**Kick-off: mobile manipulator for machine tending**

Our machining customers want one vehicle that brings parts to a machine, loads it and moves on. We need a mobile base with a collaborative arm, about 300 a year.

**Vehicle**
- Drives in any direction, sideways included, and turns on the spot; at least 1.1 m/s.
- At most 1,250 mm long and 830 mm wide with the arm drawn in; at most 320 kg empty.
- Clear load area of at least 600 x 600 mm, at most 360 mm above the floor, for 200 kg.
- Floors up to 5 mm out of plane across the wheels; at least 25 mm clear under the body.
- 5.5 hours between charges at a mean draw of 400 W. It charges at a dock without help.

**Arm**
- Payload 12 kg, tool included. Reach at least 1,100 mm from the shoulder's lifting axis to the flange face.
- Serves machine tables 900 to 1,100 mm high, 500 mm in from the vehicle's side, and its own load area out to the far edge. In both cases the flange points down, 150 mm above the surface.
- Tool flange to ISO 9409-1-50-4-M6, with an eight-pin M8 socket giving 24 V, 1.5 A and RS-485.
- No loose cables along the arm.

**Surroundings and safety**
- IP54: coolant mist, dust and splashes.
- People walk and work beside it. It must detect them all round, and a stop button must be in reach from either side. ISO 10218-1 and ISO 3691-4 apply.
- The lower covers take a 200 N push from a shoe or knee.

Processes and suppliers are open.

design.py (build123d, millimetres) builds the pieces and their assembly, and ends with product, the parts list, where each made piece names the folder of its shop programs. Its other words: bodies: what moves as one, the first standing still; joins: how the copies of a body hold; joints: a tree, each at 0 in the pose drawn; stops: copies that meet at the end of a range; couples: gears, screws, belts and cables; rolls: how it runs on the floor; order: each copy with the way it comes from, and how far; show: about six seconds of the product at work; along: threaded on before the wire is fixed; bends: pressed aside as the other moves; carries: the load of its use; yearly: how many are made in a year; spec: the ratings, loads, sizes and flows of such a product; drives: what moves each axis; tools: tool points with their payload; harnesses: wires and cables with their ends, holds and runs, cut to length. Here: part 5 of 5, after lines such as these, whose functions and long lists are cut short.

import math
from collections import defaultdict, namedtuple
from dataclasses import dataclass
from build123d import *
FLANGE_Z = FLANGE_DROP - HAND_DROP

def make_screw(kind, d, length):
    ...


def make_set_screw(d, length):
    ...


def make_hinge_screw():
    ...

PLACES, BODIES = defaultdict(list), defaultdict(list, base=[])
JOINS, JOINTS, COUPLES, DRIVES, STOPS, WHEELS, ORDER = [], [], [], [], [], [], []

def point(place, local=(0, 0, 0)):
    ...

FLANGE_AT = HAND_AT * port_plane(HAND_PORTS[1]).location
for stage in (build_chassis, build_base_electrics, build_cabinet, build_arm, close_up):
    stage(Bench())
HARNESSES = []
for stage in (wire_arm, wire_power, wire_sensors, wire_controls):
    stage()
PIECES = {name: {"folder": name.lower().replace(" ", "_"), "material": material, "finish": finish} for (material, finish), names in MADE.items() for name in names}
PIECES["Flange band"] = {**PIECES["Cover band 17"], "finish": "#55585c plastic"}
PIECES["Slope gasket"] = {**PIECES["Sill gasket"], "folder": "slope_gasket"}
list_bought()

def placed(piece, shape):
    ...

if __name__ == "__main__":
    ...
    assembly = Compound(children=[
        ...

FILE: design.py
        *placed("Cap screw M8x16", make_screw("Cap", 8, 16)),  # Cap screw M8x16
        *placed("Cap screw M6x14", make_screw("Cap", 6, 14)),  # Cap screw M6x14
        *placed("Cap screw M6x16", make_screw("Cap", 6, 16)),  # Cap screw M6x16
        *placed("Button screw M4x8", make_screw("Button", 4, 8)),  # Button screw M4x8
        *placed("Button screw M5x8", make_screw("Button", 5, 8)),  # Button screw M5x8
        *placed("Button screw M3x6", make_screw("Button", 3, 6)),  # Button screw M3x6
        *placed("Button screw M4x6", make_screw("Button", 4, 6)),  # Button screw M4x6
        *placed("Button screw M5x10", make_screw("Button", 5, 10)),  # Button screw M5x10
        *placed("Countersunk screw M8x30", make_screw("Countersunk", 8, 30)),  # Countersunk screw M8x30
        *placed("Countersunk screw M3x45", make_screw("Countersunk", 3, 45)),  # Countersunk screw M3x45
        *placed("Black screw M3x8", make_screw("Button", 3, 8)),  # Black screw M3x8
        *placed("Tapping screw", make_screw("Tapping", 2.9, 9.5)),  # Tapping screw
        *placed("Button screw M4x10", make_screw("Button", 4, 10)),  # Button screw M4x10
        *placed("Hinge screw", make_hinge_screw()),  # Hinge screw
        *placed("Cap screw M10x30", make_screw("Cap", 10, 30)),  # Cap screw M10x30
        *placed("Cap screw M3x6", make_screw("Cap", 3, 6)),  # Cap screw M3x6
        *placed("Cap screw M4x60", make_screw("Cap", 4, 60)),  # Cap screw M4x60
        *placed("Cap screw M3x20", make_screw("Cap", 3, 20)),  # Cap screw M3x20
        *placed("Set screw", make_set_screw(2.5, 6)),  # Set screw
        *placed("Cap screw M5x20", make_screw("Cap", 5, 20)),  # Cap screw M5x20
        *placed("Cap screw M5x12", make_screw("Cap", 5, 12)),  # Cap screw M5x12
        *placed("Countersunk screw M5x16", make_screw("Countersunk", 5, 16)),  # Countersunk screw M5x16
        *placed("Cap screw M4x16", make_screw("Cap", 4, 16)),  # Cap screw M4x16
        *placed("Cap screw M4x12", make_screw("Cap", 4, 12)),  # Cap screw M4x12
        *placed("Countersunk screw M4x12", make_screw("Countersunk", 4, 12)),  # Countersunk screw M4x12
        *placed("Countersunk screw M4x10", make_screw("Countersunk", 4, 10)),  # Countersunk screw M4x10
        *placed("Cap screw M2.5x6", make_screw("Cap", 2.5, 6)),  # Cap screw M2.5x6
        *placed("Cap screw M2.5x50", make_screw("Cap", 2.5, 50)),  # Cap screw M2.5x50
        *placed("Cap screw M2.5x12", make_screw("Cap", 2.5, 12)),  # Cap screw M2.5x12
        *placed("Cap screw M3x12", make_screw("Cap", 3, 12)),  # Cap screw M3x12
        *placed("Cap screw M3x14", make_screw("Cap", 3, 14)),  # Cap screw M3x14
        *placed("Countersunk screw M3x8", make_screw("Countersunk", 3, 8)),  # Countersunk screw M3x8
        *placed("Cap screw M3x10", make_screw("Cap", 3, 10)),  # Cap screw M3x10
        *placed("Countersunk screw M3x10", make_screw("Countersunk", 3, 10)),  # Countersunk screw M3x10
        *placed("Black screw M5x8", make_screw("Button", 5, 8)),  # Black screw M5x8
        *placed("Countersunk screw M6x16", make_screw("Countersunk", 6, 16)),  # Countersunk screw M6x16
    ])

product = {
    "name": "Omnidirectional mobile manipulator with a 12 kg collaborative arm",
    "yearly": 300,
    "pieces": PIECES,
    "bodies": BODIES,
    "joins": JOINS,
    "joints": JOINTS,
    "stops": STOPS,
    "couples": COUPLES,
    "drives": DRIVES,
    "bends": [[f"Rocker spring-{n}", "Floor plate-1"] for n in (1, 2)],
    "rolls": {"along": [1, 0, 0], "wheels": WHEELS},  # it also drives sideways and turns on the spot
    "tools": [{"on": "Tool flange-1", "at": point(FLANGE_AT, (0, 0, FLANGE_Z)), "payload_kg": 12}],
    "carries": [{"on": ["Deck plate-1"], "newtons": 2000}],
    "harnesses": HARNESSES,
    "order": ORDER,
    "show": [{"move": {"roll": -400, "A2": 30, "A3": 20, "A5": -10}, "seconds": 1.5},
             {"move": {"A1": 80, "A2": 10, "A3": -25, "A4": 45, "A5": 40, "A6": 180}, "seconds": 1.5},
             {"move": {"A1": -110, "A2": 35, "A3": 25, "A4": -30, "A5": -10, "A6": -180}, "seconds": 2},
             {"move": {"A1": -5, "A2": -15, "A3": 5, "A4": 0, "A5": 20, "A6": 0}, "seconds": 1.5},
             {"move": {"roll": 0, "A1": 0, "A2": 0, "A3": 0, "A5": 0}, "seconds": 1.5}],
    "spec": {"grams": 260000, "volts": 51.2, "watts": 400, "run_hours": 5.5,
             "ip": 54},
}
